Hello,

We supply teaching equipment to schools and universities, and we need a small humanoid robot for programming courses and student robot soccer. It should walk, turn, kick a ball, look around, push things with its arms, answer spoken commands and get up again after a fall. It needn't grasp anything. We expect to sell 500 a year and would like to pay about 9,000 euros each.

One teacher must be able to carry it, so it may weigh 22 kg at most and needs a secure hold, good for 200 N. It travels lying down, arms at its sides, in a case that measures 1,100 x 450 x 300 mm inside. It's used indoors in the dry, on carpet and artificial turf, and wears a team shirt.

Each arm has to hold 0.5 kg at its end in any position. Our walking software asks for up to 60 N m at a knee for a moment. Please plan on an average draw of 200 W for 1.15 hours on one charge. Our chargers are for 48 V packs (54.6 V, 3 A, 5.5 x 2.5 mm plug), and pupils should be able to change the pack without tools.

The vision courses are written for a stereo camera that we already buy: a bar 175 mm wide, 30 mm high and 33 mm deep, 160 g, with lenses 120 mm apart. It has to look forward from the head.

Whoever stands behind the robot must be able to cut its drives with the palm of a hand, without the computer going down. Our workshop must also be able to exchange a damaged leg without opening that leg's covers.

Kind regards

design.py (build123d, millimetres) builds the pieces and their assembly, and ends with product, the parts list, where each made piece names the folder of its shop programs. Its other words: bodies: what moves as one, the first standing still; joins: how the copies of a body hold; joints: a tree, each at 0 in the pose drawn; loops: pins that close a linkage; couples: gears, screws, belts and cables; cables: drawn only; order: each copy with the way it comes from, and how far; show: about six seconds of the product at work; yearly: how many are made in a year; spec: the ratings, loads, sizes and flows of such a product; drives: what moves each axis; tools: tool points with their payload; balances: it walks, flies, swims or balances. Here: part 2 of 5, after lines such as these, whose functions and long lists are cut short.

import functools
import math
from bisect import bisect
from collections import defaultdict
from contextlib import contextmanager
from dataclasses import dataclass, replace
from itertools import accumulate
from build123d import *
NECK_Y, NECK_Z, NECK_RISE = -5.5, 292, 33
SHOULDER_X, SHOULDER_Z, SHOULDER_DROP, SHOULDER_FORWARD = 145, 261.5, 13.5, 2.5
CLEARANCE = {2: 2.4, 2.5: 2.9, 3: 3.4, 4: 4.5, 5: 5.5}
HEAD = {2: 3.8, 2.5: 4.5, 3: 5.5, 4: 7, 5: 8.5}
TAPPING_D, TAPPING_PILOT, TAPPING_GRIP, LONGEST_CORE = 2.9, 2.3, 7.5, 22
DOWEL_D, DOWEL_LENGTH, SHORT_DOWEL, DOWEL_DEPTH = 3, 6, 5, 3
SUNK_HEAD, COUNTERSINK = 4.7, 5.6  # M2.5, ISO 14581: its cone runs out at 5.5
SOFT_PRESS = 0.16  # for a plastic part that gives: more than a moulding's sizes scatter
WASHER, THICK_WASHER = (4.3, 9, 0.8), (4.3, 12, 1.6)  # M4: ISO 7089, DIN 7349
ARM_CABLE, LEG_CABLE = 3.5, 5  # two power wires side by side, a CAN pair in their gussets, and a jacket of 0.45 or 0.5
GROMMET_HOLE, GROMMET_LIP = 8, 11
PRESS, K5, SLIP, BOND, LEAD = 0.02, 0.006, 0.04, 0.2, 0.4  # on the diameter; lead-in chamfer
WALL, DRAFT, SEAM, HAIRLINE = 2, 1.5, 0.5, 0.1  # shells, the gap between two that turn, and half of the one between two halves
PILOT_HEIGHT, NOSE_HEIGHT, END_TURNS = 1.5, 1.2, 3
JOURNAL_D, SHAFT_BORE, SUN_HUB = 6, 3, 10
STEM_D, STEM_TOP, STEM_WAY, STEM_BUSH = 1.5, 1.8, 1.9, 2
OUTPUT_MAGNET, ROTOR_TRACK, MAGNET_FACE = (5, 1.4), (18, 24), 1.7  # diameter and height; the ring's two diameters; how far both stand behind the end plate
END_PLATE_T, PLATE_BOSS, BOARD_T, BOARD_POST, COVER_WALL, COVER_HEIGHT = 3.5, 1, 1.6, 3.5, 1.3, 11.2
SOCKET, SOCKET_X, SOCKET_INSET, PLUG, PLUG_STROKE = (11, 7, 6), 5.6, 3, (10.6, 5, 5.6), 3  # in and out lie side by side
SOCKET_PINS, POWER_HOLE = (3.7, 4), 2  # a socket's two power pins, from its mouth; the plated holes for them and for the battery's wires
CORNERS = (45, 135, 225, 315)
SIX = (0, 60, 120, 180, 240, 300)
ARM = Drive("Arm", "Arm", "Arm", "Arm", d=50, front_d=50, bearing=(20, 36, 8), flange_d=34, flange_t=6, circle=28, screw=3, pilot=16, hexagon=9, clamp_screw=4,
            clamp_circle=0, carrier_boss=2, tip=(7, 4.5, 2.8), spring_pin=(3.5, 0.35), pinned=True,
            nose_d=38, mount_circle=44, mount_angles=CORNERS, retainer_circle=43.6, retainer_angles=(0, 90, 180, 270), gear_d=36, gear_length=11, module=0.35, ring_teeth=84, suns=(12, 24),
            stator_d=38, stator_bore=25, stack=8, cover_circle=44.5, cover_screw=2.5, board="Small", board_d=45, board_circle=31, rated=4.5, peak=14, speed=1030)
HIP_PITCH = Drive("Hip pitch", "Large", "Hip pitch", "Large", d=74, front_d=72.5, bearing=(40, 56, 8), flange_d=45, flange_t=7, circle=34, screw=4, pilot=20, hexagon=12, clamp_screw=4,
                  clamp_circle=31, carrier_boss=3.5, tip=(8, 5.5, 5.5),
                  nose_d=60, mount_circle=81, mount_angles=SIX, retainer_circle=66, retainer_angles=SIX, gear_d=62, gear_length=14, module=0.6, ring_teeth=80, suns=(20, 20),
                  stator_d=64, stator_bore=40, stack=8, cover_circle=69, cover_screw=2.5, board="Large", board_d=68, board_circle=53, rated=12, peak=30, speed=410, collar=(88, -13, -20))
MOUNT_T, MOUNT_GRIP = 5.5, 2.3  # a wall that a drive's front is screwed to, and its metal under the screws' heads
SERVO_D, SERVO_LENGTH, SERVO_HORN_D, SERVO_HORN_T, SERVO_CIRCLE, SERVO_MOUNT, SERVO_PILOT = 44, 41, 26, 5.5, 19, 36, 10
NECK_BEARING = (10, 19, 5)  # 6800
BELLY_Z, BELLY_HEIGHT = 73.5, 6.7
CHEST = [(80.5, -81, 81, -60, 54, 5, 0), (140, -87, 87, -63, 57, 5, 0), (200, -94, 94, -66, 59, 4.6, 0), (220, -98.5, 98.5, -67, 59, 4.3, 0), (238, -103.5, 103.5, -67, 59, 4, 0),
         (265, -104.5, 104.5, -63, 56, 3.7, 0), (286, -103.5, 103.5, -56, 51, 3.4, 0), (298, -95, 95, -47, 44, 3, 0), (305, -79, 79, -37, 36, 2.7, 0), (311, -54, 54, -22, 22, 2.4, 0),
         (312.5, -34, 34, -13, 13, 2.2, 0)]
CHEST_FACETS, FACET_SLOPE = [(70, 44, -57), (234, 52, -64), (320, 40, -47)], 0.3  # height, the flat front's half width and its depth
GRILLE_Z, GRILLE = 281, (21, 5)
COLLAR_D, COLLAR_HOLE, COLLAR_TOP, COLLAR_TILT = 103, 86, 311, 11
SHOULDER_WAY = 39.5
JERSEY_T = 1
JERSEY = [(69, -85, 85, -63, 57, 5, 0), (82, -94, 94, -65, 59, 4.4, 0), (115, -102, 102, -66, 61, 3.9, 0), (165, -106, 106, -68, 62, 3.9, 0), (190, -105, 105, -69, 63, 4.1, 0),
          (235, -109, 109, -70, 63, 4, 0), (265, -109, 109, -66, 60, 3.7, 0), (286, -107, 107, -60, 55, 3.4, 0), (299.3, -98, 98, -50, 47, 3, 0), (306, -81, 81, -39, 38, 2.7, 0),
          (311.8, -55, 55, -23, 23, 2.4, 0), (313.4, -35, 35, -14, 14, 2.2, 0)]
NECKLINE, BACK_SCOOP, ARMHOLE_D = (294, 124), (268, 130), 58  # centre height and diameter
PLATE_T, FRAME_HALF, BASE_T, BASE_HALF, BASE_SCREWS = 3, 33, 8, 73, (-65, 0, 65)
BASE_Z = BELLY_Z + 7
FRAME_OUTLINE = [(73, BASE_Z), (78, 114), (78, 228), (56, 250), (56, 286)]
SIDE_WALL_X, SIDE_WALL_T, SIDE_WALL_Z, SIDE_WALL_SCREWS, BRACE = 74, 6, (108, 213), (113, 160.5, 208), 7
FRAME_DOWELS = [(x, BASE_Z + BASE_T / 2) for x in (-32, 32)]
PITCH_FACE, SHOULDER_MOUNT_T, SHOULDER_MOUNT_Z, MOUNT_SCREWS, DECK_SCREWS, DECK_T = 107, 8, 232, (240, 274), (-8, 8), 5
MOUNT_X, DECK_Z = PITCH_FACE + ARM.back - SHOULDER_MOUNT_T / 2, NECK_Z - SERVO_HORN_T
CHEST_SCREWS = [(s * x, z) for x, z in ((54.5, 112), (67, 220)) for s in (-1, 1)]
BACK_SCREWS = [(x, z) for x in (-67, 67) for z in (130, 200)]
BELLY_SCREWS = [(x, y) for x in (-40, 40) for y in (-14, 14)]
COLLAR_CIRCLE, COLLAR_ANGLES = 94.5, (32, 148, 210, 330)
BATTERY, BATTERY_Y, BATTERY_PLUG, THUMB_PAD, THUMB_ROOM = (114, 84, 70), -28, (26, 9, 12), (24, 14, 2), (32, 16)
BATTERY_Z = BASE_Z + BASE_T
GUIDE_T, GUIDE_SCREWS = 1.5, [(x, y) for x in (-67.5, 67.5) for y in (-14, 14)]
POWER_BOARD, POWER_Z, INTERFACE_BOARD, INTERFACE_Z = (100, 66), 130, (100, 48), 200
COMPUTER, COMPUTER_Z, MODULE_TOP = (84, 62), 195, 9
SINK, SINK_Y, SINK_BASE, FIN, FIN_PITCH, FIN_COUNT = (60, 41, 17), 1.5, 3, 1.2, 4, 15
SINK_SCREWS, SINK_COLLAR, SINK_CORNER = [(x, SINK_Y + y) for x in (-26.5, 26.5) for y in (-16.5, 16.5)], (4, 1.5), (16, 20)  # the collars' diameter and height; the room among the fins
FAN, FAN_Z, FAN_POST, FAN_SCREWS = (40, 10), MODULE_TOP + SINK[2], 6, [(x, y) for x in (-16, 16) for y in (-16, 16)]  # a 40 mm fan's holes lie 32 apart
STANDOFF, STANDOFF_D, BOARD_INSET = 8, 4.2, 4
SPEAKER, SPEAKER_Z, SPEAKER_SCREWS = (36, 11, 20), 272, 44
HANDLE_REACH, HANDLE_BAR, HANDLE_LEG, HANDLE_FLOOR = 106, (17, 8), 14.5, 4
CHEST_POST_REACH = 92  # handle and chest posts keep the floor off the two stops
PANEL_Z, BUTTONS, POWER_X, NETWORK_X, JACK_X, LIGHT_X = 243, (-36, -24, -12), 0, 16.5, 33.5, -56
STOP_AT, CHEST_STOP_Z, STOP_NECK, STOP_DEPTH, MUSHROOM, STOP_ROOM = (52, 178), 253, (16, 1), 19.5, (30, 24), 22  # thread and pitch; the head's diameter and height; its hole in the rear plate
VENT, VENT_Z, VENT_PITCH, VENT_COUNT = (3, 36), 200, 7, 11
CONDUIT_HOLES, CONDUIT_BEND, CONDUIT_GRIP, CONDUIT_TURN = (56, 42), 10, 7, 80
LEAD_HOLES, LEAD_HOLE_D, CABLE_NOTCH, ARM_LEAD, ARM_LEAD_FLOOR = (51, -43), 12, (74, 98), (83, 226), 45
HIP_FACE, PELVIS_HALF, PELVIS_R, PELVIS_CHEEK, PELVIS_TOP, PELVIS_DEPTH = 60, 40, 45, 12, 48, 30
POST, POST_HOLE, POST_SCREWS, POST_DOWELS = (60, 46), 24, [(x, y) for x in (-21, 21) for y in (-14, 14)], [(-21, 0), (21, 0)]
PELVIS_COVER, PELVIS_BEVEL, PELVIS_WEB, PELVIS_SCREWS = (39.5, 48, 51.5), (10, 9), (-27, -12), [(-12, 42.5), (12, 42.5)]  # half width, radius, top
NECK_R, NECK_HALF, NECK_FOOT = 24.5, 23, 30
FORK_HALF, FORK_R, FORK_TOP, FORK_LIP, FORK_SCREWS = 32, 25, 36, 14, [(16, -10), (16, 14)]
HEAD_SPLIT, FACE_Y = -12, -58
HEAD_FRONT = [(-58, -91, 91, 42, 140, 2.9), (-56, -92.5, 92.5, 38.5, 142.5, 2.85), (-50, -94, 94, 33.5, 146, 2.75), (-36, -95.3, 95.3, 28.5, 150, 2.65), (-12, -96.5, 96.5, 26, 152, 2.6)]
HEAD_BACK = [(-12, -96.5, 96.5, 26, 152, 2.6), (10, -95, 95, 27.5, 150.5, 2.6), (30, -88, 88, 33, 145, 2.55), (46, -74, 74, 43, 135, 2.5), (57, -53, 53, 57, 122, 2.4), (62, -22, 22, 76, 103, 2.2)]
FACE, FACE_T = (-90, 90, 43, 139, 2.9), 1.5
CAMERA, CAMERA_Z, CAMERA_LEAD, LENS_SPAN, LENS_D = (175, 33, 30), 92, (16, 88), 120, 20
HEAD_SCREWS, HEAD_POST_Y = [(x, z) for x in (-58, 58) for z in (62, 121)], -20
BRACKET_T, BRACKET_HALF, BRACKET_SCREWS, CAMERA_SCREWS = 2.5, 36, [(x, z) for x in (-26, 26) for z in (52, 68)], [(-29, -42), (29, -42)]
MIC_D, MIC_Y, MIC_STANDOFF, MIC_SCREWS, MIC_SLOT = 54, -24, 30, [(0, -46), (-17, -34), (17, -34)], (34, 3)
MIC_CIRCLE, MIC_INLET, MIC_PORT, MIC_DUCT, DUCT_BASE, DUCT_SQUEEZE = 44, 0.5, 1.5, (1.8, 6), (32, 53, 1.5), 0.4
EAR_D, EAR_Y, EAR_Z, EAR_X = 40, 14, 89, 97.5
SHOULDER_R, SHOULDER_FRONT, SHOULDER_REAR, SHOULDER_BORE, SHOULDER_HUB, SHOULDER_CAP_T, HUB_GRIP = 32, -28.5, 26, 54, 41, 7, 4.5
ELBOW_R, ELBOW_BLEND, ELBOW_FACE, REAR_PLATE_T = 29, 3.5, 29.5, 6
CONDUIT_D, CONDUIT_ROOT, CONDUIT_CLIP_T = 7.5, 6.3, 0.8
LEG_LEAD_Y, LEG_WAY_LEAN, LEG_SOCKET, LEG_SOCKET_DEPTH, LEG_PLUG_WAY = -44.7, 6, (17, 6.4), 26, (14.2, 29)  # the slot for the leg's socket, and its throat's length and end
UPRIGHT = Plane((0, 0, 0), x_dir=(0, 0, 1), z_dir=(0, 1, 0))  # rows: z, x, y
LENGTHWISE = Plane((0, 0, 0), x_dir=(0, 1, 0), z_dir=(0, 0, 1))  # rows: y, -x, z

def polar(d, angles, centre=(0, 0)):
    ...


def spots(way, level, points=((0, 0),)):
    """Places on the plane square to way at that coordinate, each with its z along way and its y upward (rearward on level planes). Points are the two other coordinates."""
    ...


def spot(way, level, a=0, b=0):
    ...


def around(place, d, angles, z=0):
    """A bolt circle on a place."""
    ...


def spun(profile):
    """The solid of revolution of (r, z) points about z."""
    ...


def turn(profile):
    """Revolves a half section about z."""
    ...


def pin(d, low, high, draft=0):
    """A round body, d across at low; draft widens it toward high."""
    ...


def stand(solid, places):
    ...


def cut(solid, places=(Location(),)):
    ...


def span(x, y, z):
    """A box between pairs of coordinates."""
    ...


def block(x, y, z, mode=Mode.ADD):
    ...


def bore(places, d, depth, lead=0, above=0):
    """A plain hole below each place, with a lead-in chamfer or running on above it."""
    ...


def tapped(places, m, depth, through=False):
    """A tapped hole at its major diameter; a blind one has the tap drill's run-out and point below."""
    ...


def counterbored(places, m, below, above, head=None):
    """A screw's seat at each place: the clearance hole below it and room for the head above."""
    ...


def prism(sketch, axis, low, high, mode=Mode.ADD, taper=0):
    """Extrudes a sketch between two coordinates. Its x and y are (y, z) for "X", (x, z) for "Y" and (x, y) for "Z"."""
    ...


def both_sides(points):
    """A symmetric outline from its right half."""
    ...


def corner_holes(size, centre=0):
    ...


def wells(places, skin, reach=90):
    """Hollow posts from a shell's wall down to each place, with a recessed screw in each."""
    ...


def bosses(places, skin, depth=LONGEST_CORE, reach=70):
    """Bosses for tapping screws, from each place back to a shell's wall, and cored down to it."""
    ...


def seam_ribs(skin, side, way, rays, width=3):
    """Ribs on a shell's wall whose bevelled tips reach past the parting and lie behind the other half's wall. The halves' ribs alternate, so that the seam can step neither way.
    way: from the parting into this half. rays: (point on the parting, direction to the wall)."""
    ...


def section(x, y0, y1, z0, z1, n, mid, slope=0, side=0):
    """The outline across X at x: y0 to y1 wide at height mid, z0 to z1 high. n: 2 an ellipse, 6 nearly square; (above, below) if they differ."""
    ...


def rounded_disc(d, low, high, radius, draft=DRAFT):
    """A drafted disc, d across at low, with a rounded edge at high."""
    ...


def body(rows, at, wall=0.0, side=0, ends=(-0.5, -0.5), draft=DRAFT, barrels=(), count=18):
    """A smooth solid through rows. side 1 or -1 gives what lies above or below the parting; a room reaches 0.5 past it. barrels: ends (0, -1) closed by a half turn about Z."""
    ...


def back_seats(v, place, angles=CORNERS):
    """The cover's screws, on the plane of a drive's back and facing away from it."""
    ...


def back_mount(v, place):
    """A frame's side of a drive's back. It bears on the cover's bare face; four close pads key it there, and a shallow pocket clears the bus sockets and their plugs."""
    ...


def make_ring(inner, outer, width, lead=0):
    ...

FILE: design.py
def make_stator(v):
    inner, outer, turns = v.stator_bore / 2, v.stator_d / 2, END_TURNS - 0.8
    with BuildPart() as stator:
        turn([(inner, 0), (inner + 1, 0), (inner + 1, turns, 0.8), (outer - 1.6, turns, 0.8), (outer - 1.6, 0), (outer, 0), (outer, -v.stack), (outer - 1.6, -v.stack),
              (outer - 1.6, -v.stack - turns, 0.8), (inner + 1, -v.stack - turns, 0.8), (inner + 1, -v.stack), (inner, -v.stack)])
    return stator.part


def stem_length(v):
    return v.gear_front + STEM_TOP - v.plate_back + MAGNET_FACE


def make_stem(v):
    with BuildPart() as stem:
        Cylinder(STEM_D / 2, stem_length(v), align=(Align.CENTER, Align.CENTER, Align.MAX))
    return stem.part


def make_rotor_track():
    """A multipole ring on a steel disc and hub: its field dies out long before the axis. The end plate's back is z = 0."""
    hub, inner, outer = (JOURNAL_D + 0.06) / 2, ROTOR_TRACK[0] / 2, ROTOR_TRACK[1] / 2
    with BuildPart() as track:
        turn([(hub, 1.5), (hub + 0.6, 1.5), (hub + 0.6, -0.25), (outer, -0.25), (outer, -MAGNET_FACE), (inner, -MAGNET_FACE), (inner, -0.7), (hub, -0.7)])
    return track.part


def make_board_post():
    """A male-female standoff; its shoulder is z = 0."""
    with BuildPart() as post:
        with BuildSketch():
            RegularPolygon(1.75, 6, major_radius=False)
        extrude(amount=BOARD_POST)
        add(pin(2, -3, 0))
        bore(spots("+Z", BOARD_POST), 2, 3)
    return post.part


def plug_nose():
    """The keyed part of a plug that enters its socket."""
    w, h = SOCKET[0] / 2 - 0.8, SOCKET[2]
    with BuildSketch() as nose:
        Polygon((-w, 0.8), (w, 0.8), (w, h - 2.3), (w - 1.5, h - 0.8), (-w, h - 0.8), align=None)
    return prism(nose.sketch, "Y", 0, PLUG_STROKE, Mode.PRIVATE)


def make_bus_socket():
    """Keyed socket for one power pair and one CAN pair; its mouth faces -y."""
    w, depth, h = SOCKET
    with BuildPart() as socket:
        block((-w / 2, w / 2), (0, depth), (0, h))
        cut(plug_nose())
    return socket.part


def make_bus_plug():
    w, length, h = PLUG
    with BuildPart() as plug:
        block((-w / 2, w / 2), (-length, 0), ((SOCKET[2] - h) / 2, (SOCKET[2] + h) / 2))
        chamfer(plug.edges().filter_by(Axis.Z).group_by(Axis.Y)[0], 1.5)
        add(plug_nose())
    return plug.part


def make_leg_socket():
    """The end of a leg's own lead: a keyed socket in a moulded body, which lines the yoke's slot and grips the jacket. Its mouth faces -y."""
    length = LEG_SOCKET_DEPTH - 0.5
    with BuildPart() as socket:
        with BuildSketch() as outline, Locations((0, SOCKET[2] / 2)):
            SlotOverall(*(size + SOFT_PRESS for size in LEG_SOCKET))
        prism(outline.sketch, "Y", 0, length)
        cut(plug_nose())
        bore(spots("+Y", length, [(0, SOCKET[2] / 2)]), LEG_CABLE, length - SOCKET[1])
    return socket.part


def make_screw(m, length, kind="ISO4762"):
    head, high = {"ISO4762": (HEAD.get(m), m), "ISO7380": (1.9 * m, 0.55 * m), "TAPPING": (5.5, 2.4)}[kind]
    with BuildPart() as screw:
        top = [(head / 2, high, 0.1 * m)] if kind == "ISO4762" else [(head / 2, 0.3 * high), (0.28 * head, high)]
        turn([(0, -length), (m / 2, -length, 0.12 * m), (m / 2, 0), (head / 2, 0), *top, (0, high)])
        with BuildSketch(Plane.XY.offset(high)):
            RegularPolygon(m * (0.4 if kind == "ISO4762" else 0.3), 6, major_radius=False)
        extrude(amount=-0.55 * high, mode=Mode.SUBTRACT)
    return screw.part


def make_sunk_screw(m, length):
    with BuildPart() as screw:
        turn([(0, -length), (m / 2, -length, 0.12 * m), (m / 2, (m - COUNTERSINK) / 2), (SUNK_HEAD / 2, (SUNK_HEAD - COUNTERSINK) / 2), (SUNK_HEAD / 2, -0.05), (0, -0.05)])
        with BuildSketch():
            RegularPolygon(m * 0.35, 6, major_radius=False)
        extrude(amount=-1, mode=Mode.SUBTRACT)
    return screw.part


def make_grommet(cable):
    """It grips a limb's cable, and its barb is pushed through a shell's wall, whose middle is z = 0."""
    bore_, neck, wall = cable / 2, GROMMET_HOLE / 2, WALL / 2 + 0.1
    with BuildPart() as grommet:
        turn([(bore_, wall + 1.5), (GROMMET_LIP / 2, wall + 1.5, 0.6), (GROMMET_LIP / 2, wall), (neck, wall), (neck, -wall), (neck + 0.6, -wall), (neck - 0.6, -wall - 1.5), (bore_, -wall - 1.5)])
    return grommet.part


def grommet_hole(place):
    return place * pin(GROMMET_HOLE, -4, 4)


def make_dowel(length):
    with BuildPart() as dowel:
        turn([(0, 0), (DOWEL_D / 2, 0, 0.3), (DOWEL_D / 2, length, 0.3), (0, length)])
    return dowel.part


# ================================================================ pelvis
def hip_drive_place():
    return spot("+X", HIP_FACE) * Rot(0, 0, 240)


def make_pelvis():
    """Two cheeks that take the hip pitch drives back to back, under a ribbed post."""
    gap, v = PELVIS_HALF - PELVIS_CHEEK, HIP_PITCH
    with BuildPart() as pelvis:
        with BuildSketch() as side:
            Circle(PELVIS_R)
            Polygon(*both_sides([(PELVIS_DEPTH, 0), (PELVIS_DEPTH, PELVIS_TOP)]), align=None)
            fillet([v for v in side.vertices() if 1 < v.Y < PELVIS_TOP - 1], 11)
        prism(side.sketch, "X", -PELVIS_HALF, PELVIS_HALF)
        with BuildSketch() as post:
            RectangleRounded(*POST, 4)
            with GridLocations(13, POST[1] + 3.4, 4, 2):
                RectangleRounded(11, 7, 3.2, mode=Mode.SUBTRACT)
        prism(post.sketch, "Z", PELVIS_TOP, BASE_Z)
        with BuildSketch() as window:
            with Locations((0, v.d / 2 + 1 - 60)):
                RectangleRounded(2 * gap, 120, 6.5)
        prism(window.sketch, "Y", -60, 60, Mode.SUBTRACT)
        with BuildSketch() as pocket:
            with Locations((0, PELVIS_TOP - 10.5)):
                RectangleRounded(40, 20, 6.5)
        prism(pocket.sketch, "Y", -60, PELVIS_WEB[0], Mode.SUBTRACT)
        prism(pocket.sketch, "Y", PELVIS_WEB[1], 60, Mode.SUBTRACT)
        for way, side in (("+X", 1), ("-X", -1)):
            bore(spots(way, side * PELVIS_HALF), v.d + SLIP, PELVIS_HALF - 20, LEAD)
            tapped(spots(way, side * PELVIS_HALF, polar(v.mount_circle, SIX)), 4, 8)
        bore(spots("+Y", PELVIS_WEB[1], PELVIS_SCREWS), 3.4, PELVIS_WEB[1] - PELVIS_WEB[0])
        bore(spots("+Z", BASE_Z), POST_HOLE, BASE_Z - PELVIS_TOP - 4)
        tapped(spots("+Z", BASE_Z, POST_SCREWS), 5, 12)
        bore(spots("+Z", BASE_Z, POST_DOWELS), DOWEL_D - PRESS / 2, DOWEL_DEPTH + 1)
    return pelvis.part


@functools.cache
def pelvis_skin(wall, side):
    """A band round the pelvis, open at both sides, with a bevel along its top."""
    half, r, top = PELVIS_COVER[0] + wall, PELVIS_COVER[1] - wall, PELVIS_COVER[2] - wall
    with BuildPart() as skin:
        with BuildSketch() as band:
            Polygon((-wall / 4, -r - 0.6), (r, -r + 0.4), (r, top - PELVIS_BEVEL[1] + 0.4 * wall), (r - PELVIS_BEVEL[0] + 0.4 * wall, top - 0.5), (-wall / 4, top + 0.3), align=None)
            fillet(band.vertices().group_by(Axis.X)[-1].sort_by(Axis.Y)[0], PELVIS_COVER[1] - 1.5 - wall)
        prism(band.sketch, "X", -half, half)
        if not wall:
            for end in (0, -1):
                face = skin.faces().sort_by(Axis.X)[end]
                chamfer([e for e in face.edges() if e.center().Y > 1], 1, 5, reference=face)
    return Rot(0, 0, 90 - 90 * side) * skin.part.solid()


def post_way():
    return span((-POST[0] / 2 - 0.3, POST[0] / 2 + 0.3), (-POST[1] / 2 - 0.3, POST[1] / 2 + 0.3), (PELVIS_TOP, 60))


def pelvis_cover(side):
    with BuildPart() as cover:
        add(pelvis_skin(0, side))
        cut(pelvis_skin(WALL, side))
        cut(post_way())
    return cover.part


def make_front_pelvis_cover():
    with BuildPart() as cover:
        add(pelvis_cover(-1))
        bosses(spots("+Y", PELVIS_WEB[0], PELVIS_SCREWS), pelvis_skin(WALL / 2, -1))
    return cover.part


def make_rear_pelvis_cover():
    with BuildPart() as cover:
        add(pelvis_cover(1))
        with BuildPart(mode=Mode.PRIVATE) as reach:
            add(pelvis_skin(WALL / 2, 1))
            block((-30, 30), (-20, 5), (30, 49))
        wells(spots("+Y", PELVIS_WEB[1], PELVIS_SCREWS), reach.part.solid())
    return cover.part


# ================================================================ torso frame
def make_base_plate():
    top = BASE_Z + BASE_T
    with BuildPart() as base:
        block((-BASE_HALF, BASE_HALF), (-FRAME_HALF, FRAME_HALF), (BASE_Z, top))
        counterbored(spots("+Z", top - 5.2, POST_SCREWS), 5, BASE_T - 5.2, 5.2)
        bore(spots("+Z", top), POST_HOLE, BASE_T)
        bore(spots("+Z", top, POST_DOWELS), DOWEL_D + PRESS, BASE_T)
        bore(spots("-Y", -FRAME_HALF, FRAME_DOWELS), DOWEL_D - PRESS / 2, DOWEL_DEPTH + 1)
        tapped(spots("+Z", top, GUIDE_SCREWS + BELLY_SCREWS), 3, BASE_T, through=True)
        for way, y in (("-Y", -FRAME_HALF), ("+Y", FRAME_HALF)):
            tapped(spots(way, y, [(x, BASE_Z + BASE_T / 2) for x in BASE_SCREWS]), 4, 9)
    return base.part


FRAME_SCREWS = [(x, BASE_Z + BASE_T / 2) for x in BASE_SCREWS] + [(x, z) for x in (-MOUNT_X, MOUNT_X) for z in MOUNT_SCREWS]
STANDOFFS = corner_holes(POWER_BOARD, POWER_Z) + corner_holes(INTERFACE_BOARD, INTERFACE_Z)
PLUG_Z = BATTERY_Z + BATTERY[2] / 2
WALL_SCREWS, BATTERY_STOPS = [(x, z) for x in (-SIDE_WALL_X, SIDE_WALL_X) for z in SIDE_WALL_SCREWS], [(x, PLUG_Z + z) for x in (-37, 37) for z in (-12, 20)]
PLUG_SCREWS, SPEAKER_HOLES = [(x, PLUG_Z) for x in (-10, 10)], [(x * SPEAKER_SCREWS / 2, SPEAKER_Z) for x in (-1, 1)]


def frame_plate(front):
    """The outline of the front or rear plate, with all that the laser cuts."""
    with BuildSketch() as plate:
        Polygon(*both_sides(FRAME_OUTLINE), align=None)
        fillet(plate.vertices(), 2)
        with Locations(FRAME_SCREWS):
            Circle(CLEARANCE[4] / 2, mode=Mode.SUBTRACT)
        with Locations(both_sides([CABLE_NOTCH])):  # the legs' cables pass round the frame
            Circle(5.5, mode=Mode.SUBTRACT)
        with Locations(WALL_SCREWS + (CHEST_SCREWS + PLUG_SCREWS) * front):
            Circle(CLEARANCE[3] / 2, mode=Mode.SUBTRACT)
        if front:
            with Locations(STANDOFFS + corner_holes(COMPUTER, COMPUTER_Z)):
                Circle(STANDOFF_D / 2, mode=Mode.SUBTRACT)
            windows = [(0, PLUG_Z, 12, 9), (0, COMPUTER_Z, 56, 36), (0, 243, 64, 22), (-62, 172, 14, 22), (62, 172, 14, 22), (0, 104, 60, 14)]
        else:
            with Locations(CHEST_SCREWS[2:]):  # for the driver, which reaches the lower two through the battery's window
                Circle(4, mode=Mode.SUBTRACT)
            with Locations((-STOP_AT[0], STOP_AT[1])):  # the plate is seen from behind
                Circle(STOP_ROOM / 2, mode=Mode.SUBTRACT)
            windows = [(0, PLUG_Z + 0.1, BATTERY[0] + 1, BATTERY[2] + 0.6), (0, COMPUTER_Z, 96, 54), (0, 252, 82, 40)]
        for x, z, w, h in windows:
            with Locations((x, z)):
                RectangleRounded(w, h, 2.5, mode=Mode.SUBTRACT)
    return plate.sketch


def make_front_plate():
    with BuildPart() as plate:
        extrude(frame_plate(True), PLATE_T)
        tapped(spots("+Z", PLATE_T, SPEAKER_HOLES), 3, PLATE_T, through=True)
        bore(spots("+Z", PLATE_T, FRAME_DOWELS), DOWEL_D + PRESS, PLATE_T)
    return plate.part


def make_rear_plate():
    with BuildPart() as plate:
        extrude(frame_plate(False), PLATE_T)
        tapped(spots("+Z", PLATE_T, BACK_SCREWS), 3, PLATE_T, through=True)
    return plate.part


def make_side_wall():
    """A braced wall at each side makes a closed box of the front and rear plates."""
    width = 2 * FRAME_HALF - 22
    with BuildPart() as wall:
        block((-SIDE_WALL_T / 2, SIDE_WALL_T / 2), (-FRAME_HALF, FRAME_HALF), SIDE_WALL_Z)
        with BuildSketch() as windows:
            for low, high, lean in zip(SIDE_WALL_SCREWS, SIDE_WALL_SCREWS[1:], (1, -1)):
                with Locations((0, (low + high) / 2)):
                    Rectangle(width, high - low - BRACE)
                    Rectangle(math.hypot(width, high - low - BRACE), BRACE, rotation=lean * math.degrees(math.atan2(high - low - BRACE, width)), mode=Mode.SUBTRACT)
            fillet(windows.vertices(), 4.5)
        prism(windows.sketch, "X", -SIDE_WALL_T, SIDE_WALL_T, Mode.SUBTRACT)
        for way, y in (("-Y", -FRAME_HALF), ("+Y", FRAME_HALF)):
            tapped(spots(way, y, [(0, z) for z in SIDE_WALL_SCREWS]), 3, 8)
    return wall.part


def make_shoulder_mount():
    """The shoulder pitch drive is screwed to its outer face by its back."""
    t, outer = SHOULDER_MOUNT_T, MOUNT_X + SHOULDER_MOUNT_T / 2
    with BuildPart() as mount:
        block((outer - t, outer), (-FRAME_HALF, FRAME_HALF), (SHOULDER_MOUNT_Z, DECK_Z))
        drive = spot("+X", PITCH_FACE, 0, SHOULDER_Z)
        back_mount(ARM, drive)
        bore([seat * Pos(0, 0, t) for seat in back_seats(ARM, drive)], HEAD[ARM.cover_screw] + 0.4, t - REAR_PLATE_T)
        bore(spots("+X", outer, [(0, SHOULDER_Z - 3)]), 28, t)
        tapped(spots("+Z", DECK_Z, [(MOUNT_X, y) for y in DECK_SCREWS]), 3, 8)
        for way, y in (("-Y", -FRAME_HALF), ("+Y", FRAME_HALF)):
            tapped(spots(way, y, [(MOUNT_X, z) for z in MOUNT_SCREWS]), 4, 10)
    return mount.part


DECK_HOLES = [(x, y) for x in (-MOUNT_X, MOUNT_X) for y in DECK_SCREWS]
COLLAR_SCREWS, NECK_LEAD, BUSH_D = polar(COLLAR_CIRCLE, COLLAR_ANGLES, (0, NECK_Y)), (-19.5, 22), 15  # the camera's plug passes before the split bush goes in


def servo_mount(place):
    """The holes of a 5 mm wall that a neck servo's front is screwed to."""
    bore([place * Pos(0, 0, -SERVO_HORN_T) * Rot(180, 0, 0)], SERVO_HORN_D + 2 + SLIP, 5, LEAD)
    counterbored(around(place, SERVO_MOUNT, CORNERS, 2.3 - SERVO_HORN_T), 2.5, 2.3, 2.7)


def horn_seat(place, grip, above):
    bore([place * Rot(180, 0, 0)], SERVO_PILOT + SLIP, PILOT_HEIGHT + 0.3, LEAD)
    counterbored(around(place, SERVO_CIRCLE, CORNERS, grip), 2.5, grip, above)


def make_neck_deck():
    half = MOUNT_X + SHOULDER_MOUNT_T / 2
    with BuildPart() as deck:
        block((-half, half), (-FRAME_HALF - 1, FRAME_HALF - 1), (DECK_Z, DECK_Z + DECK_T))
        servo_mount(Pos(0, NECK_Y, NECK_Z))
        counterbored(spots("+Z", DECK_Z + DECK_T - 3.1, DECK_HOLES), 3, DECK_T - 3.1, 3.1)
        bore(spots("+Z", DECK_Z + DECK_T, COLLAR_SCREWS), 3.4, DECK_T)
        bore(spots("+Z", DECK_Z + DECK_T, [NECK_LEAD]), BUSH_D, DECK_T)
    return deck.part


def make_cable_bush():
    r = BUSH_D / 2 + PRESS
    with BuildPart() as bush:
        turn([(r - 1, 1, 0.3), (r + 1, 1), (r + 1, 0), (r, 0), (r, -DECK_T, 0.3), (r - 1, -DECK_T, 0.3)])
    return bush.part

GUIDE_HALF, GUIDE_HEIGHT, GUIDE_LENGTH = BATTERY[0] / 2 + 0.5, BATTERY[2] + 1.2, 50


def make_battery_guide():
    """A hat section over the battery, standing on z = 0."""
    t, x, h = GUIDE_T, GUIDE_HALF, GUIDE_HEIGHT
    with BuildPart() as guide:
        with BuildSketch() as hat:
            Polygon(*both_sides([(x, h), (x, 0), (BASE_HALF, 0), (BASE_HALF, t), (x + t, t), (x + t, h + t)]), align=None)
            for corner, r in (((x, h), t), ((x, 0), 2 * t), ((x + t, t), t), ((x + t, h + t), 2 * t)):
                fillet([v for v in hat.vertices() if math.dist((abs(v.X), v.Y), corner) < 1e-6], r)
        prism(hat.sketch, "Y", -GUIDE_LENGTH / 2, GUIDE_LENGTH / 2)
        bore(spots("+Z", t, GUIDE_SCREWS), 3.4, t)
    return guide.part


def make_board(size):
    with BuildPart() as board:
        with BuildSketch():
            RectangleRounded(*size, 2)
            with Locations(corner_holes(size)):
                Circle(1.6, mode=Mode.SUBTRACT)
        extrude(amount=BOARD_T)
    return board.part


BATTERY_LEADS = [(x, PLUG_Z - POWER_Z + y) for x in (-4, 4) for y in (-1.6, 1.6)]


def make_power_board():
    with BuildPart() as board:
        add(make_board(POWER_BOARD))
        bore(spots("+Z", BOARD_T, BATTERY_LEADS), POWER_HOLE, BOARD_T)
    return board.part


# ================================================================ torso shells
def facets(wall):
    """What the chest's flat front, its two side facets and its brow leave."""
    outline = lambda z, half, y: Wire.make_polygon([(x, b + 1.04 * wall, z) for x, b in both_sides([(half, y), (130, y + (130 - half) * FACET_SLOPE), (130, 100)])])
    return Solid.make_loft([outline(*level) for level in CHEST_FACETS], ruled=True)


@functools.cache
def torso_skin(wall, side):
    skin = body(CHEST, UPRIGHT, wall, side, ends=(-0.5, 1), count=30)
    return (skin & facets(wall)).solid() if side < 0 else skin


def torso_ways(side):
    """The shoulders' holes and the collar's."""
    with BuildSketch() as collar:
        with Locations((0, NECK_Y - 10 * side)):
            SlotCenterToCenter(20, COLLAR_D + 0.6, rotation=90)
    return [spot("+X", 0, 0, SHOULDER_Z) * pin(SHOULDER_WAY, -120, 120), prism(collar.sketch, "Z", DECK_Z + DECK_T - 0.3, 330, Mode.PRIVATE).solid()]


def torso_shell(side):
    """Half of the torso, open below."""
    with BuildPart() as shell:
        add(torso_skin(0, side))
        cut(torso_skin(WALL, side))
        seam_ribs(torso_skin, side, "+Y" if side > 0 else "-Y", [((0, 0, z + 9 * side), (x, 0, 0)) for z in (124, 164, 204) for x in (-1, 1)] + [((x * (76 + 6 * side), 0, 280), (0, 0, 1)) for x in (-1, 1)])
        add(torso_ways(side), mode=Mode.SUBTRACT)
    return shell.part


def make_chest_shell():
    with BuildPart() as chest:
        add(torso_shell(-1))
        bosses(spots("+Y", -FRAME_HALF - PLATE_T, CHEST_SCREWS), torso_skin(WALL / 2, -1))
        with BuildSketch() as grille:
            with Locations((0, GRILLE_Z)):
                SlotOverall(*GRILLE)
        prism(grille.sketch, "Y", -50, -65, Mode.SUBTRACT, taper=-2)
        with BuildSketch() as openings:  # for the stop button, which leans with the brow, and the posts beside it
            with Locations((0, CHEST_STOP_Z)):
                Circle(STOP_NECK[0] / 2 + 0.3)
            with Locations([(x, MOUNT_SCREWS[1]) for x in (-MOUNT_X, MOUNT_X)]):
                Circle(HANDLE_LEG / 2 + 0.8)
        prism(openings.sketch, "Y", -45, -70, Mode.SUBTRACT, taper=-0.6)
    return chest.part


def make_grille():
    """A perforated strip behind the chest's slot."""
    with BuildPart() as grille:
        with BuildSketch():
            SlotOverall(GRILLE[0] + 7, GRILLE[1] + 5)
            for z, count in ((1.1, 7), (-1.1, 6)):
                with Locations((0, z)), GridLocations(2.7, 0, count, 1):
                    Circle(0.8, mode=Mode.SUBTRACT)
        extrude(amount=0.5)
    return grille.part


PANEL_Y = 54
# Sunk into the back: the control panel, room for the fingers under the handle, a flat for the stop button and one for each arm's grommet. Centre, size, corner radius, floor
HOLLOWS = [((0, PANEL_Z + 1), (128, 24), 4, PANEL_Y), ((0, 270), (73, 33), 6, 41), (STOP_AT, (25, 25), 12, PANEL_Y), *(((side * ARM_LEAD[0], ARM_LEAD[1]), (13, 13), 6, ARM_LEAD_FLOOR) for side in (-1, 1))]
BACK_GROMMETS = spots("+Y", ARM_LEAD_FLOOR - WALL / 2, [(side * ARM_LEAD[0], ARM_LEAD[1]) for side in (-1, 1)])
NETWORK = (17, 15)
PANEL_PARTS = {"Button": (BUTTONS, 7, 0.75, 13, 3), "Power button": ([POWER_X], 7, 0.75, 13, 2.4), "Status light": ([LIGHT_X], 6, 0.5, 10, 2.4),
               "Charging socket": ([JACK_X], 8, 0.75, 14, -9)}  # places, thread, pitch, depth, the middle's height


def hollow_body(hollow, wall):
    centre, size, radius, floor = hollow
    with BuildSketch() as outline:
        with Locations(centre):
            RectangleRounded(size[0] + 2 * wall, size[1] + 2 * wall, radius + wall)
    return prism(outline.sketch, "Y", floor - wall, 70, Mode.PRIVATE, taper=-3)


def make_back_shell():
    with BuildPart() as back:
        add(torso_shell(1))
        for hollow in HOLLOWS:
            add(hollow_body(hollow, WALL) & torso_skin(WALL / 2, 1))
        for hollow in HOLLOWS:
            cut(hollow_body(hollow, 0))
        add([grommet_hole(place) for place in BACK_GROMMETS], mode=Mode.SUBTRACT)
        wells(spots("+Y", FRAME_HALF + PLATE_T, BACK_SCREWS), torso_skin(WALL / 2, 1))
        with BuildSketch() as openings:
            with Locations((0, PLUG_Z - 6.5)):
                RectangleRounded(BATTERY[0] + 1.5, BATTERY[2] + 18, 3)
            with Locations((0, BATTERY_Z + BATTERY[2] + THUMB_PAD[2])):  # for the thumb on the battery's latch
                RectangleRounded(THUMB_ROOM[0], 2 * THUMB_ROOM[1], 8)
            with Locations((0, VENT_Z)), GridLocations(VENT_PITCH, 0, VENT_COUNT, 1):
                SlotOverall(VENT[1], VENT[0], rotation=90)
            with Locations([(x, MOUNT_SCREWS[1]) for x in (-MOUNT_X, MOUNT_X)]):
                Circle(HANDLE_LEG / 2 + 0.8)
        prism(openings.sketch, "Y", 25, 65, Mode.SUBTRACT, taper=-0.6)
        for places, thread, *_ in PANEL_PARTS.values():
            bore(spots("+Y", PANEL_Y, [(x, PANEL_Z) for x in places]), thread + 0.2, WALL)
        bore(spots("+Y", PANEL_Y, [STOP_AT]), STOP_NECK[0] + 0.2, WALL)
        block((NETWORK_X - NETWORK[0] / 2, NETWORK_X + NETWORK[0] / 2), (PANEL_Y - WALL, PANEL_Y), (PANEL_Z - NETWORK[1] / 2, PANEL_Z + NETWORK[1] / 2), Mode.SUBTRACT)
    return back.part


@functools.cache
def belly_skin(wall):
    _, _, x, front, rear, n, _ = CHEST[0]
    rows = [(BELLY_Z + wall, 2.5 + 0.6 * wall), (BELLY_Z + BELLY_HEIGHT + wall / 4, 0.3 + wall)]
    return Solid.make_loft([UPRIGHT.location * section(z, inset - x, x - inset, front + 2.5 + inset, rear - inset, n, 0) for z, inset in rows], ruled=True)


CONDUIT_ELBOW = Pos(*CONDUIT_HOLES, BELLY_Z) * Rot(0, 0, CONDUIT_TURN)
HEM_GATES, GATE_RELIEF = {-1: 0, 1: BATTERY[0] / 2 + 5}, (10, 0.3)  # x of the chest's and the back's gate; width and depth of the room under each
BELLY_HOLES = [((s * x, y), d) for (x, y), d in ((CONDUIT_HOLES, CONDUIT_D + 0.3), (LEAD_HOLES, LEAD_HOLE_D)) for s in (-1, 1)]


def make_belly():
    with BuildPart() as belly:
        add(belly_skin(0))
        cut(belly_skin(WALL))
        with BuildSketch() as openings:
            RectangleRounded(POST[0] + 0.6, POST[1] + 0.6, 4)
            with Locations(BELLY_SCREWS):
                Circle(1.7)
            with Locations((0, -46)), GridLocations(VENT_PITCH, 0, VENT_COUNT, 1):
                SlotOverall(10, VENT[0], rotation=90)
            for at, d in BELLY_HOLES:
                with Locations(at):
                    Circle(d / 2)
        stand(pin(7, BASE_Z, BELLY_Z + 1, 1), spots("+Z", 0, BELLY_SCREWS))
        prism(openings.sketch, "Z", BELLY_Z, BASE_Z, Mode.SUBTRACT, taper=-0.6)
        rim, (width, depth) = BELLY_Z + BELLY_HEIGHT, GATE_RELIEF
        for side, x in HEM_GATES.items():  # room for what is left of the shells' gates
            block((x - width / 2, x + width / 2), sorted((side * 35, side * 70)), (rim - depth, rim + 1), Mode.SUBTRACT)
    return belly.part


def collar_skin(wall):
    """A ring whose top leans forward."""
    low, lean = DECK_Z + DECK_T - wall / 4, 1
    with BuildPart() as ring:
        turn([(COLLAR_HOLE / 2 + wall, low), (COLLAR_D / 2 - wall, low), (COLLAR_D / 2 - wall - lean, 330), (COLLAR_HOLE / 2 + wall + lean, 330)])
        split(bisect_by=Plane(Pos(0, 0, COLLAR_TOP - wall) * Rot(COLLAR_TILT, 0, 0)), keep=Keep.BOTTOM)
        if not wall:
            fillet(ring.faces().sort_by(Axis.Z)[-1].edges(), 1.8)
    return Pos(0, NECK_Y) * ring.part.solid()


def make_collar():
    with BuildPart() as collar:
        add(collar_skin(0))
        cut(collar_skin(WALL))
        bosses(spots("-Z", DECK_Z + DECK_T, COLLAR_SCREWS), collar_skin(WALL / 2))
    return collar.part


def handle_bar(wall):
    with BuildSketch() as bar:
        with Locations((0, MOUNT_SCREWS[1])):
            SlotCenterToCenter(2 * MOUNT_X, HANDLE_BAR[0] - 2 * wall)
    return prism(bar.sketch, "Y", HANDLE_REACH - HANDLE_BAR[1] - wall / 4, HANDLE_REACH - wall, Mode.PRIVATE, taper=2)


HANDLE_SEATS = spots("+Y", FRAME_HALF + PLATE_T, [(x, MOUNT_SCREWS[1]) for x in (-MOUNT_X, MOUNT_X)])


def make_handle():
    """A channel on two hollow legs, whose screws go through the rear plate into the shoulder mounts."""
    length, well = HANDLE_REACH - FRAME_HALF - PLATE_T, WASHER[1] / 2 + 0.2
    with BuildPart() as handle:
        add(handle_bar(0))
        fillet(handle.faces().sort_by(Axis.Y)[-1].edges(), 2.5)
        cut(handle_bar(3))
        stand(pin(HANDLE_LEG, 0, length - 2, 0.6), HANDLE_SEATS)
        cut(spun([(0, 0), (2.25, 0), (2.25, HANDLE_FLOOR), (well, HANDLE_FLOOR), (well + 0.5, length), (0, length)]), HANDLE_SEATS)
    return handle.part


CHEST_POST_SEATS = spots("-Y", -FRAME_HALF - PLATE_T, [(x, MOUNT_SCREWS[1]) for x in (-MOUNT_X, MOUNT_X)])


def make_chest_post():
    """Like a leg of the handle; two of them stand further out than the stop button between them."""
    length, well = CHEST_POST_REACH - FRAME_HALF - PLATE_T, WASHER[1] / 2 + 0.2
    with BuildPart() as post:
        turn([(2.25, 0), (HANDLE_LEG / 2, 0), (HANDLE_LEG / 2 + 0.6, length, 1), (well + 0.5, length), (well, HANDLE_FLOOR), (2.25, HANDLE_FLOOR)])
    return post.part


@functools.cache
def jersey_skin(wall, side):
    return body(JERSEY, UPRIGHT, wall, side, ends=(-0.5, 1), count=30)


def jersey_openings(side):
    """(place, diameter, depth): armholes, collar and neckline; at the back a deep scoop, a hole for the stop button, and the armholes cut back round the arms' cables."""
    front = [(spot("-Y", -75, 0, NECKLINE[0]), NECKLINE[1], 80)]
    back = [(spot("+Y", 75, 0, BACK_SCOOP[0]), BACK_SCOOP[1], 80), (spot("+Y", 75, *STOP_AT), MUSHROOM[0] + 8, 80), *((spot("+Y", 75, x * (ARM_LEAD[0] + 9), ARM_LEAD[1]), 44, 80) for x in (-1, 1))]
    return [(spot("+X", 120, 0, SHOULDER_Z - 3), ARMHOLE_D, 240), (spot("+Z", 320, 0, NECK_Y), COLLAR_D - 1, 35), *(front if side < 0 else back)]


def make_jersey(side):
    with BuildPart() as panel:
        add(jersey_skin(0, side))
        cut(jersey_skin(JERSEY_T, side))
        for place, d, depth in jersey_openings(side):
            bore([place], d, depth)
    return panel.part


# ---------------------------------------------------------------- bought units in the torso
def make_battery():
    """13 cells 21700 in series, with a latch that springs up behind the rear plate; a thumb presses its pad down. It stands on z = 0."""
    w, length, h = BATTERY
    rear, (pad_w, pad_length, pad_h) = BATTERY_Y + length, THUMB_PAD
    with BuildPart() as battery:
        block((-w / 2, w / 2), (BATTERY_Y, rear), (0, h))
        fillet(battery.edges().filter_by(Axis.Y), 3)
        with BuildSketch() as socket, Locations((0, h / 2)):  # wider than the pack's play in its guide, and deeper than the plug
            Rectangle(BATTERY_PLUG[0] + 2.4, BATTERY_PLUG[2] + 2.4)
        prism(socket.sketch, "Y", BATTERY_Y, BATTERY_Y + 6.5, Mode.SUBTRACT, taper=5)
        stand(pin(2.5, -3, 0), spots("-Y", BATTERY_Y + 4, [(x, h / 2) for x in (-4, 4)]))  # sprung contacts
        block((-pad_w / 2 - 1, pad_w / 2 + 1), (10, rear), (h - 9, h), Mode.SUBTRACT)
        with BuildSketch() as latch:
            Polygon((9, h - 1.6), (rear + 3, h - 1.6), (rear + 3, h + pad_h), (rear + 3 - pad_length, h), (FRAME_HALF - 0.3, h), (FRAME_HALF - 0.3, h + 1.9), (FRAME_HALF - 6, h), (9, h), align=None)
        prism(latch.sketch, "X", -pad_w / 2, pad_w / 2)
        block((-25, 25), (rear - 8, rear), (10, 22), Mode.SUBTRACT)  # finger grip
    return battery.part


def make_battery_stop():
    """The pack's nose presses on four of them, and never on its plug."""
    with BuildPart() as stop:
        turn([(0, 0), (6, 0), (6, FRAME_HALF + BATTERY_Y + 0.2, 0.8), (0, FRAME_HALF + BATTERY_Y + 0.2)])
    return stop.part


def make_battery_plug():
    w, length, h = BATTERY_PLUG
    with BuildPart() as plug:
        block((-w / 2, w / 2), (-h / 2, h / 2), (0, length))
        chamfer(plug.faces().sort_by(Axis.Z)[-1].edges(), 1)
        bore(spots("-Z", 0, [(x, 0) for x, _ in PLUG_SCREWS]), 3, 6.5)
    return plug.part


COLLAR_MOUTHS, COLLAR_THREAD, FAN_THREAD = spots("+Z", MODULE_TOP + SINK_COLLAR[1], SINK_SCREWS), 7.5, 8


def make_computer():
    """Carrier board with the module and its plugs; the tapped collars of the cooler's spring bracket stand up through the module. z = 0 is its underside."""
    with BuildPart() as computer:
        add(make_board(COMPUTER))
        block((-33, 33), (-20, 23), (BOARD_T, MODULE_TOP))
        stand(pin(SINK_COLLAR[0], 0, SINK_COLLAR[1]), spots("+Z", MODULE_TOP, SINK_SCREWS))
        bore(COLLAR_MOUTHS, 2.5, COLLAR_THREAD)
        for x in (-22, 0, 22):
            block((x - 7, x + 7), (24, 30), (BOARD_T, 8))
        block((-29, -15), (-30, -23), (BOARD_T, 8))
    return computer.part


def make_heat_sink():
    """It sits over the bracket's collars, and has four tapped posts for the fan."""
    with BuildPart() as sink:
        with BuildSketch() as base, Locations((0, SINK_Y)):
            Rectangle(*SINK[:2])
        with BuildSketch() as fins:
            with Locations((0, SINK_Y)), GridLocations(FIN_PITCH, 0, FIN_COUNT, 1):
                Rectangle(FIN, SINK[1])
            with Locations(SINK_SCREWS):
                Rectangle(*SINK_CORNER, mode=Mode.SUBTRACT)
            with Locations(FAN_SCREWS):
                Rectangle(FAN_POST, FAN_POST)
        prism(base.sketch, "Z", MODULE_TOP, MODULE_TOP + SINK_BASE)
        prism(fins.sketch, "Z", MODULE_TOP + SINK_BASE, FAN_Z)
        bore(spots("-Z", MODULE_TOP, SINK_SCREWS), SINK_COLLAR[0] + 0.3, SINK_COLLAR[1] + 0.1, LEAD)
        bore(spots("-Z", MODULE_TOP, SINK_SCREWS), CLEARANCE[2.5], SINK_BASE)
        bore(spots("+Z", FAN_Z, FAN_SCREWS), 3, FAN_THREAD)
    return sink.part


def make_fan():
    with BuildPart() as fan:
        with BuildSketch(Plane.XY.offset(FAN_Z)):
            RectangleRounded(FAN[0], FAN[0], 3)
            with Locations(FAN_SCREWS):
                Circle(CLEARANCE[3] / 2, mode=Mode.SUBTRACT)
            Circle(19, mode=Mode.SUBTRACT)
            Circle(9)
            with PolarLocations(14, 7):
                Rectangle(11, 2.5, rotation=20)
        extrude(amount=FAN[1])
    return fan.part


def make_speaker():
    w, depth, h = SPEAKER
    with BuildPart() as speaker:
        block((-w / 2, w / 2), (-h / 2, h / 2), (0, depth))
        with BuildSketch():
            SlotCenterToCenter(SPEAKER_SCREWS, 7)
        extrude(amount=2)
        bore(spots("+Z", 2, [(x, 0) for x, _ in SPEAKER_HOLES]), 3.4, 2)
        with BuildSketch(Plane.XY.offset(depth)):
            SlotOverall(w - 6, h - 5)
        extrude(amount=-1.5, mode=Mode.SUBTRACT)
    return speaker.part


def make_panel_part(neck, depth, proud):
    """A round button, lamp or socket with a threaded neck; the panel's face is z = 0."""
    bezel = neck + 3
    with BuildPart() as part:
        turn([(0, -depth), (neck / 2, -depth, 0.4), (neck / 2, 0), (bezel / 2, 0), (bezel / 2, 1.2, 0.4), (neck / 2 - 1, 1.2), (neck / 2 - 1, proud), (0, proud)])
    return part.part


def make_stop_button():
    """A mushroom head on a collar; pressed 4 in, it still stands clear of the jersey. The panel's face is z = 0."""
    neck, (head, high) = STOP_NECK[0] / 2, MUSHROOM
    with BuildPart() as button:
        turn([(0, -STOP_DEPTH), (neck, -STOP_DEPTH, 0.5), (neck, 0), (neck + 3, 0), (neck + 3, high - 12, 1), (neck - 1, high - 12), (neck - 1, high - 8), (0, high - 8)])
        add(rounded_disc(head, high - 8, high, 5))
    return button.part


def make_conduit_elbow():
    """Its barbed stub snaps up into the belly, whose face is z = 0; its socket grips the conduit, along x."""
    way, neck, r = 2.5, CONDUIT_D / 2 + 0.1, CONDUIT_D / 2 + 1.25
    with BuildPart() as elbow:
        turn([(way, 0), (neck, 0), (neck, WALL + 0.1), (neck + 0.5, WALL + 0.1), (neck - 0.5, WALL + 2), (way, WALL + 2)])
        with BuildSketch() as ring:
            Circle(r)
            Circle(way, mode=Mode.SUBTRACT)
        revolve(ring.sketch, Axis((CONDUIT_BEND, 0, 0), (0, -1, 0)), 90)
        stand(make_ring(CONDUIT_D, 2 * r, CONDUIT_GRIP), spots("+X", CONDUIT_BEND, [(0, -CONDUIT_BEND)]))
    return elbow.part


def make_network_socket():
    w, h = NETWORK
    with BuildPart() as socket:
        block((-w / 2, w / 2), (-h / 2, h / 2), (-20, 0))
        block((-w / 2 - 1, w / 2 + 1), (-h / 2 - 1, h / 2 + 1), (0, 1.2))
        block((-5.95, 5.95), (-3, 3.85), (-13, 1.2), Mode.SUBTRACT)  # RJ45, IEC 60603-7
        block((-3.1, 3.1), (-5.6, -3), (-13, 1.2), Mode.SUBTRACT)
    return socket.part


# ================================================================ neck and head
def make_servo_case():
    """The output face is z = 0; the far side's bearing slides onto a stub at the back."""
    face, back, boss, stub = -SERVO_HORN_T, -SERVO_HORN_T - SERVO_LENGTH, SERVO_HORN_D / 2, (NECK_BEARING[0] - PRESS) / 2
    with BuildPart() as case:
        turn([(0, face - 3), (boss + 0.2, face - 3), (boss + 0.2, face + 1.5), (boss + 1, face + 1.5), (boss + 1, face), (SERVO_D / 2, face, 0.5), (SERVO_D / 2, back, 0.5), (6, back), (6, back - 0.5),
              (stub, back - 0.5), (stub, back - 5.5, LEAD), (0, back - 5.5)])
        bore(spots("+Z", face, polar(SERVO_MOUNT, CORNERS)), 2.5, 7)
    return case.part


def make_servo_horn():
    with BuildPart() as horn:
        turn([(0, PILOT_HEIGHT), (SERVO_PILOT / 2, PILOT_HEIGHT, 0.3), (SERVO_PILOT / 2, 0), (SERVO_HORN_D / 2, 0, 0.3), (SERVO_HORN_D / 2, -SERVO_HORN_T - 2.9), (0, -SERVO_HORN_T - 2.9)])
        bore(spots("+Z", 0, polar(SERVO_CIRCLE, CORNERS)), 2.5, 7)
    return horn.part


NECK_SERVO = spot("+X", NECK_HALF + SEAM, 0, NECK_RISE)
SERVO_LEAD, SERVO_LEAD_D, SERVO_LEAD_SLOT = spot("+Y", NECK_R, -16, NECK_RISE), 6, 3.2


def make_neck_barrel():
    """It stands on the yaw servo, and holds the pitch servo; that is fitted after the foot's screws, and its lead slides along a slot into the bush's hole."""
    with BuildPart() as neck:
        with BuildSketch() as side:
            with Locations((0, NECK_RISE)):
                Circle(NECK_R)
            Rectangle(NECK_FOOT, NECK_RISE, align=(Align.CENTER, Align.MIN))
            fillet([v for v in side.vertices() if 1 < v.Y < NECK_RISE - 5], 6.5)
        prism(side.sketch, "X", -NECK_HALF, NECK_HALF)
        bore(spots("-X", -NECK_HALF, [(0, NECK_RISE)]), SERVO_D + 0.4, SERVO_LENGTH, LEAD)
        servo_mount(NECK_SERVO)
        horn_seat(Location(), 4, 60)
        bore([SERVO_LEAD], SERVO_LEAD_D, 6)
        cut(span((0, NECK_HALF), (-SERVO_LEAD_SLOT / 2, SERVO_LEAD_SLOT / 2), (-6, 1)), [SERVO_LEAD])
    return neck.part


def make_lead_bush():
    r = SERVO_LEAD_D / 2
    with BuildPart() as bush:
        turn([(1.3, 1.2), (r + 1, 1.2, 0.4), (r + 1, 0), (r, 0), (r, -2, 0.3), (1.3, -2)])
    return bush.part


def fork_half(side):
    with BuildPart() as fork:
        with BuildSketch() as cheek:
            Circle(FORK_R)
            Rectangle(2 * FORK_R, FORK_TOP, align=(Align.CENTER, Align.MIN))
        prism(cheek.sketch, "X", side * (NECK_HALF + SEAM), side * FORK_HALF)
        with BuildSketch() as bridge:
            with Locations((0, FORK_LIP)):
                Rectangle(2 * FORK_R, FORK_TOP - FORK_LIP, align=(Align.CENTER, Align.MIN))
            Circle(NECK_R + 0.7, mode=Mode.SUBTRACT)
        prism(bridge.sketch, "X", side * 0.15, side * (NECK_HALF + SEAM))
        tapped(spots("+Z", FORK_TOP, [(side * x, y) for x, y in FORK_SCREWS]), 3, 7.5)
    return fork.part


def make_driven_fork():
    with BuildPart() as fork:
        add(fork_half(1))
        horn_seat(spot("+X", NECK_HALF + SEAM), 5, FORK_HALF - NECK_HALF - SEAM - 5)
    return fork.part


def make_idler_fork():
    with BuildPart() as fork:
        add(fork_half(-1))
        bore(spots("+X", -NECK_HALF - SEAM), NECK_BEARING[1] - PRESS / 2, NECK_BEARING[2], LEAD)
        bore(spots("+X", -NECK_HALF - SEAM), NECK_BEARING[1] - 3, NECK_BEARING[2] + 1)
    return fork.part


RISER_Y, SHELF_Z, BRACKET_ENDS = FACE_Y + CAMERA[1] + 2, CAMERA_Z + CAMERA[2] / 2, (-52, 22)
FORK_HOLES = [(s * x, y) for x, y in FORK_SCREWS for s in (-1, 1)]


def make_head_bracket():
    """A Z of sheet: its foot joins the fork's halves, the camera hangs under its shelf."""
    t, y, (front, rear) = BRACKET_T, RISER_Y, BRACKET_ENDS
    with BuildPart() as bracket:
        with BuildSketch() as side:
            Polygon((rear, FORK_TOP), (rear, FORK_TOP + t), (y + t, FORK_TOP + t), (y + t, SHELF_Z + t), (front, SHELF_Z + t), (front, SHELF_Z), (y, SHELF_Z), (y, FORK_TOP), align=None)
            for corner, r in (((y + t, FORK_TOP + t), t), ((y, FORK_TOP), 2 * t), ((y, SHELF_Z), t), ((y + t, SHELF_Z + t), 2 * t)):
                fillet([v for v in side.vertices() if math.dist((v.X, v.Y), corner) < 1e-6], r)
        prism(side.sketch, "X", -BRACKET_HALF, BRACKET_HALF)
        bore(spots("+Z", FORK_TOP + t, FORK_HOLES) + spots("+Z", SHELF_Z + t, CAMERA_SCREWS) + spots("+Y", y + t, BRACKET_SCREWS), 3.4, t)
        bore(spots("+Z", SHELF_Z + t, MIC_SCREWS), STANDOFF_D, t)
        bore(spots("+Y", y + t, [(0, CAMERA_LEAD[1])]), CAMERA_LEAD[0], t)
    return bracket.part


@functools.cache
def head_skin(wall, side):
    if side > 0:
        return body(HEAD_BACK, LENGTHWISE, wall, ends=(-0.25, 1), draft=0)
    skin = body(HEAD_FRONT, LENGTHWISE, wall, ends=(1, -0.25), draft=0, count=14)
    return skin.split(Plane((0, FACE_Y + FACE_T + wall, 0), z_dir=(0, 1, 0))) if wall else skin


def face_body(gap, low, high):
    x0, x1, z0, z1, n = FACE
    return Solid.extrude(Face(LENGTHWISE.location * section(low, x0 - gap, x1 + gap, z0 - gap, z1 + gap, n, (z0 + z1) / 2)), (0, high - low, 0))


def camera_outline(gap):
    with BuildSketch() as outline:
        with Locations((0, CAMERA_Z)):
            SlotOverall(CAMERA[0] + 2 * gap, CAMERA[2] + 2 * gap)
    return outline.sketch


def head_ways(side):
    """The fork's opening; at the back also the crown's vent and the way of the head's cable."""
    half = FORK_HALF + 0.3
    ways = [span((-half, half), (-FORK_R - 0.3, FORK_R + 0.3), (15, FORK_TOP + 3))]
    return ways + [span((-MIC_SLOT[0] / 2, MIC_SLOT[0] / 2), (HEAD_SPLIT - 1, HEAD_SPLIT + MIC_SLOT[1]), (140, 160)), span((-half, -12), (FORK_R, FORK_R + 10), (15, FORK_TOP + 8))] * (side > 0)


MICROPHONES, MIC_Z = polar(MIC_CIRCLE, SIX, (0, MIC_Y)), SHELF_Z + MIC_STANDOFF


def microphone_ports(side):
    """Places on the crown, over the microphones that lie under this half."""
    hit = lambda at: max(point.Z for point, _ in head_skin(0, side).find_intersection_points(Axis((*at, MIC_Z), (0, 0, 1))))
    return [spot("+Z", round(hit(at), 1), *at) for at in MICROPHONES if (at[1] - HEAD_SPLIT) * side > 0]


def head_shell(side):
    with BuildPart() as shell:
        add(head_skin(0, side))
        cut(head_skin(WALL, side))
        seam_ribs(head_skin, side, "+Y" if side > 0 else "-Y", [((0, HEAD_SPLIT, EAR_Z), (x, 0, z)) for x, z in polar(2, [a + 6 * side for a in (0, 50, 130, 180, 218, 322)])])
        add(head_ways(side), mode=Mode.SUBTRACT)
    return shell.part


def make_head_front(as_moulded=False):
    """The face plate hides the cores of its long bosses."""
    with BuildPart() as head:
        add(head_shell(-1))
        for y, points in ((HEAD_POST_Y, HEAD_SCREWS), (RISER_Y, BRACKET_SCREWS)):
            bosses(spots("+Y", y, points), head_skin(WALL / 2, -1), TAPPING_GRIP + 1.5)
            cut(pin(2.8, 0, 40, 0.7), spots("-Y", y - 12, points))
        cut(face_body(0.25, FACE_Y - 1, FACE_Y + FACE_T))
        prism(camera_outline(0.3), "Y", FACE_Y, FACE_Y + 6, Mode.SUBTRACT)
        if not as_moulded:
            bore(microphone_ports(-1), MIC_PORT, 2 * WALL, above=1)
    return head.part


def make_head_back(as_moulded=False):
    with BuildPart() as head:
        add(head_shell(1))
        with BuildPart(mode=Mode.PRIVATE) as reach:
            add(head_skin(WALL / 2, 1))
            block((-70, 70), (HEAD_POST_Y - 1, HEAD_SPLIT + 1), (52, 130))
        wells(spots("+Y", HEAD_POST_Y, HEAD_SCREWS), reach.part.solid())
        if not as_moulded:
            bore(microphone_ports(1), MIC_PORT, 2 * WALL, above=1)
    return head.part


def make_face_plate():
    with BuildPart() as face:
        add(face_body(0, FACE_Y, FACE_Y + FACE_T))
        prism(camera_outline(0.2), "Y", FACE_Y - 1, FACE_Y + 3, Mode.SUBTRACT)
    return face.part


def ear_skin(wall):
    return spot("+X", EAR_X, EAR_Y, EAR_Z) * rounded_disc(EAR_D - 2 * wall, -14, -wall, 2 - wall)


def make_ear():
    """A cap bonded to the head's side, whose rim follows its curve."""
    with BuildPart() as ear:
        add(ear_skin(0))
        cut(ear_skin(1.5))
        cut(head_skin(0, 1))
    return ear.part


def make_camera():
    with BuildPart() as camera:
        prism(camera_outline(0), "Y", FACE_Y - 0.3, FACE_Y + CAMERA[1])
        bore(spots("-Y", FACE_Y - 0.3, [(x * LENS_SPAN / 2, CAMERA_Z) for x in (-1, 1)]), LENS_D, 4)
        bore(spots("+Z", SHELF_Z, CAMERA_SCREWS), 3, 7)
    return camera.part


def make_lens():
    with BuildPart() as lens:
        turn([(0, -4), (LENS_D / 2, -4), (LENS_D / 2, -0.2), (8.5, -0.2), (6.5, -2), (5.5, -2), (5.5, -0.8), (4, -0.8), (3, -2), (2, -1.2), (0, -0.9)])
    return lens.part


def make_microphone_board():
    """The microphones hang under it, and each hears through a hole in it."""
    with BuildPart() as board:
        with BuildSketch():
            Circle(MIC_D / 2)
            with Locations([(x, y - MIC_Y) for x, y in MIC_SCREWS]):
                Circle(1.6, mode=Mode.SUBTRACT)
            with Locations(polar(MIC_CIRCLE, SIX)):
                Circle(MIC_INLET / 2, mode=Mode.SUBTRACT)
        extrude(amount=BOARD_T)
    return board.part


def make_microphone_duct():
    """A rubber ring on the board with six chimneys, each pressed against the crown round its own port. The board's screws locate it."""
    (inner, outer, t), (way, chimney), low = DUCT_BASE, MIC_DUCT, MIC_Z + BOARD_T
    with BuildPart() as duct:
        stand(make_ring(inner, outer, t), spots("+Z", low, [(0, MIC_Y)]))
        for place in spots("+Z", low, MICROPHONES):
            add(place * pin(chimney, 0, 15, -DRAFT) & head_skin(WALL - DUCT_SQUEEZE, 1 if place.position.Y > HEAD_SPLIT else -1))
        cut(pin(way, 0, 15, 0.6), spots("+Z", low, MICROPHONES))
        bore(spots("+Z", low + t, MIC_SCREWS), HEAD[3] + 0.3, t)
    return duct.part

# ================================================================ arm
def hub_body(face, rows):
    """A round neck along x that starts past a block's hub face and dives into its barrel. Rows: x, centre height, diameter."""
    rows = [(face - 14, *rows[0][1:]), *rows]
    return body([(x, -d / 2, d / 2, z - d / 2, z + d / 2, 2) for x, z, d in rows], Plane.XY, draft=0, count=12)


SHOULDER_HUB_PLACE, SHOULDER_ROLL_FACE = spot("+X", PITCH_FACE - SHOULDER_X, 0, SHOULDER_DROP), SHOULDER_FRONT + ARM.face + MOUNT_T
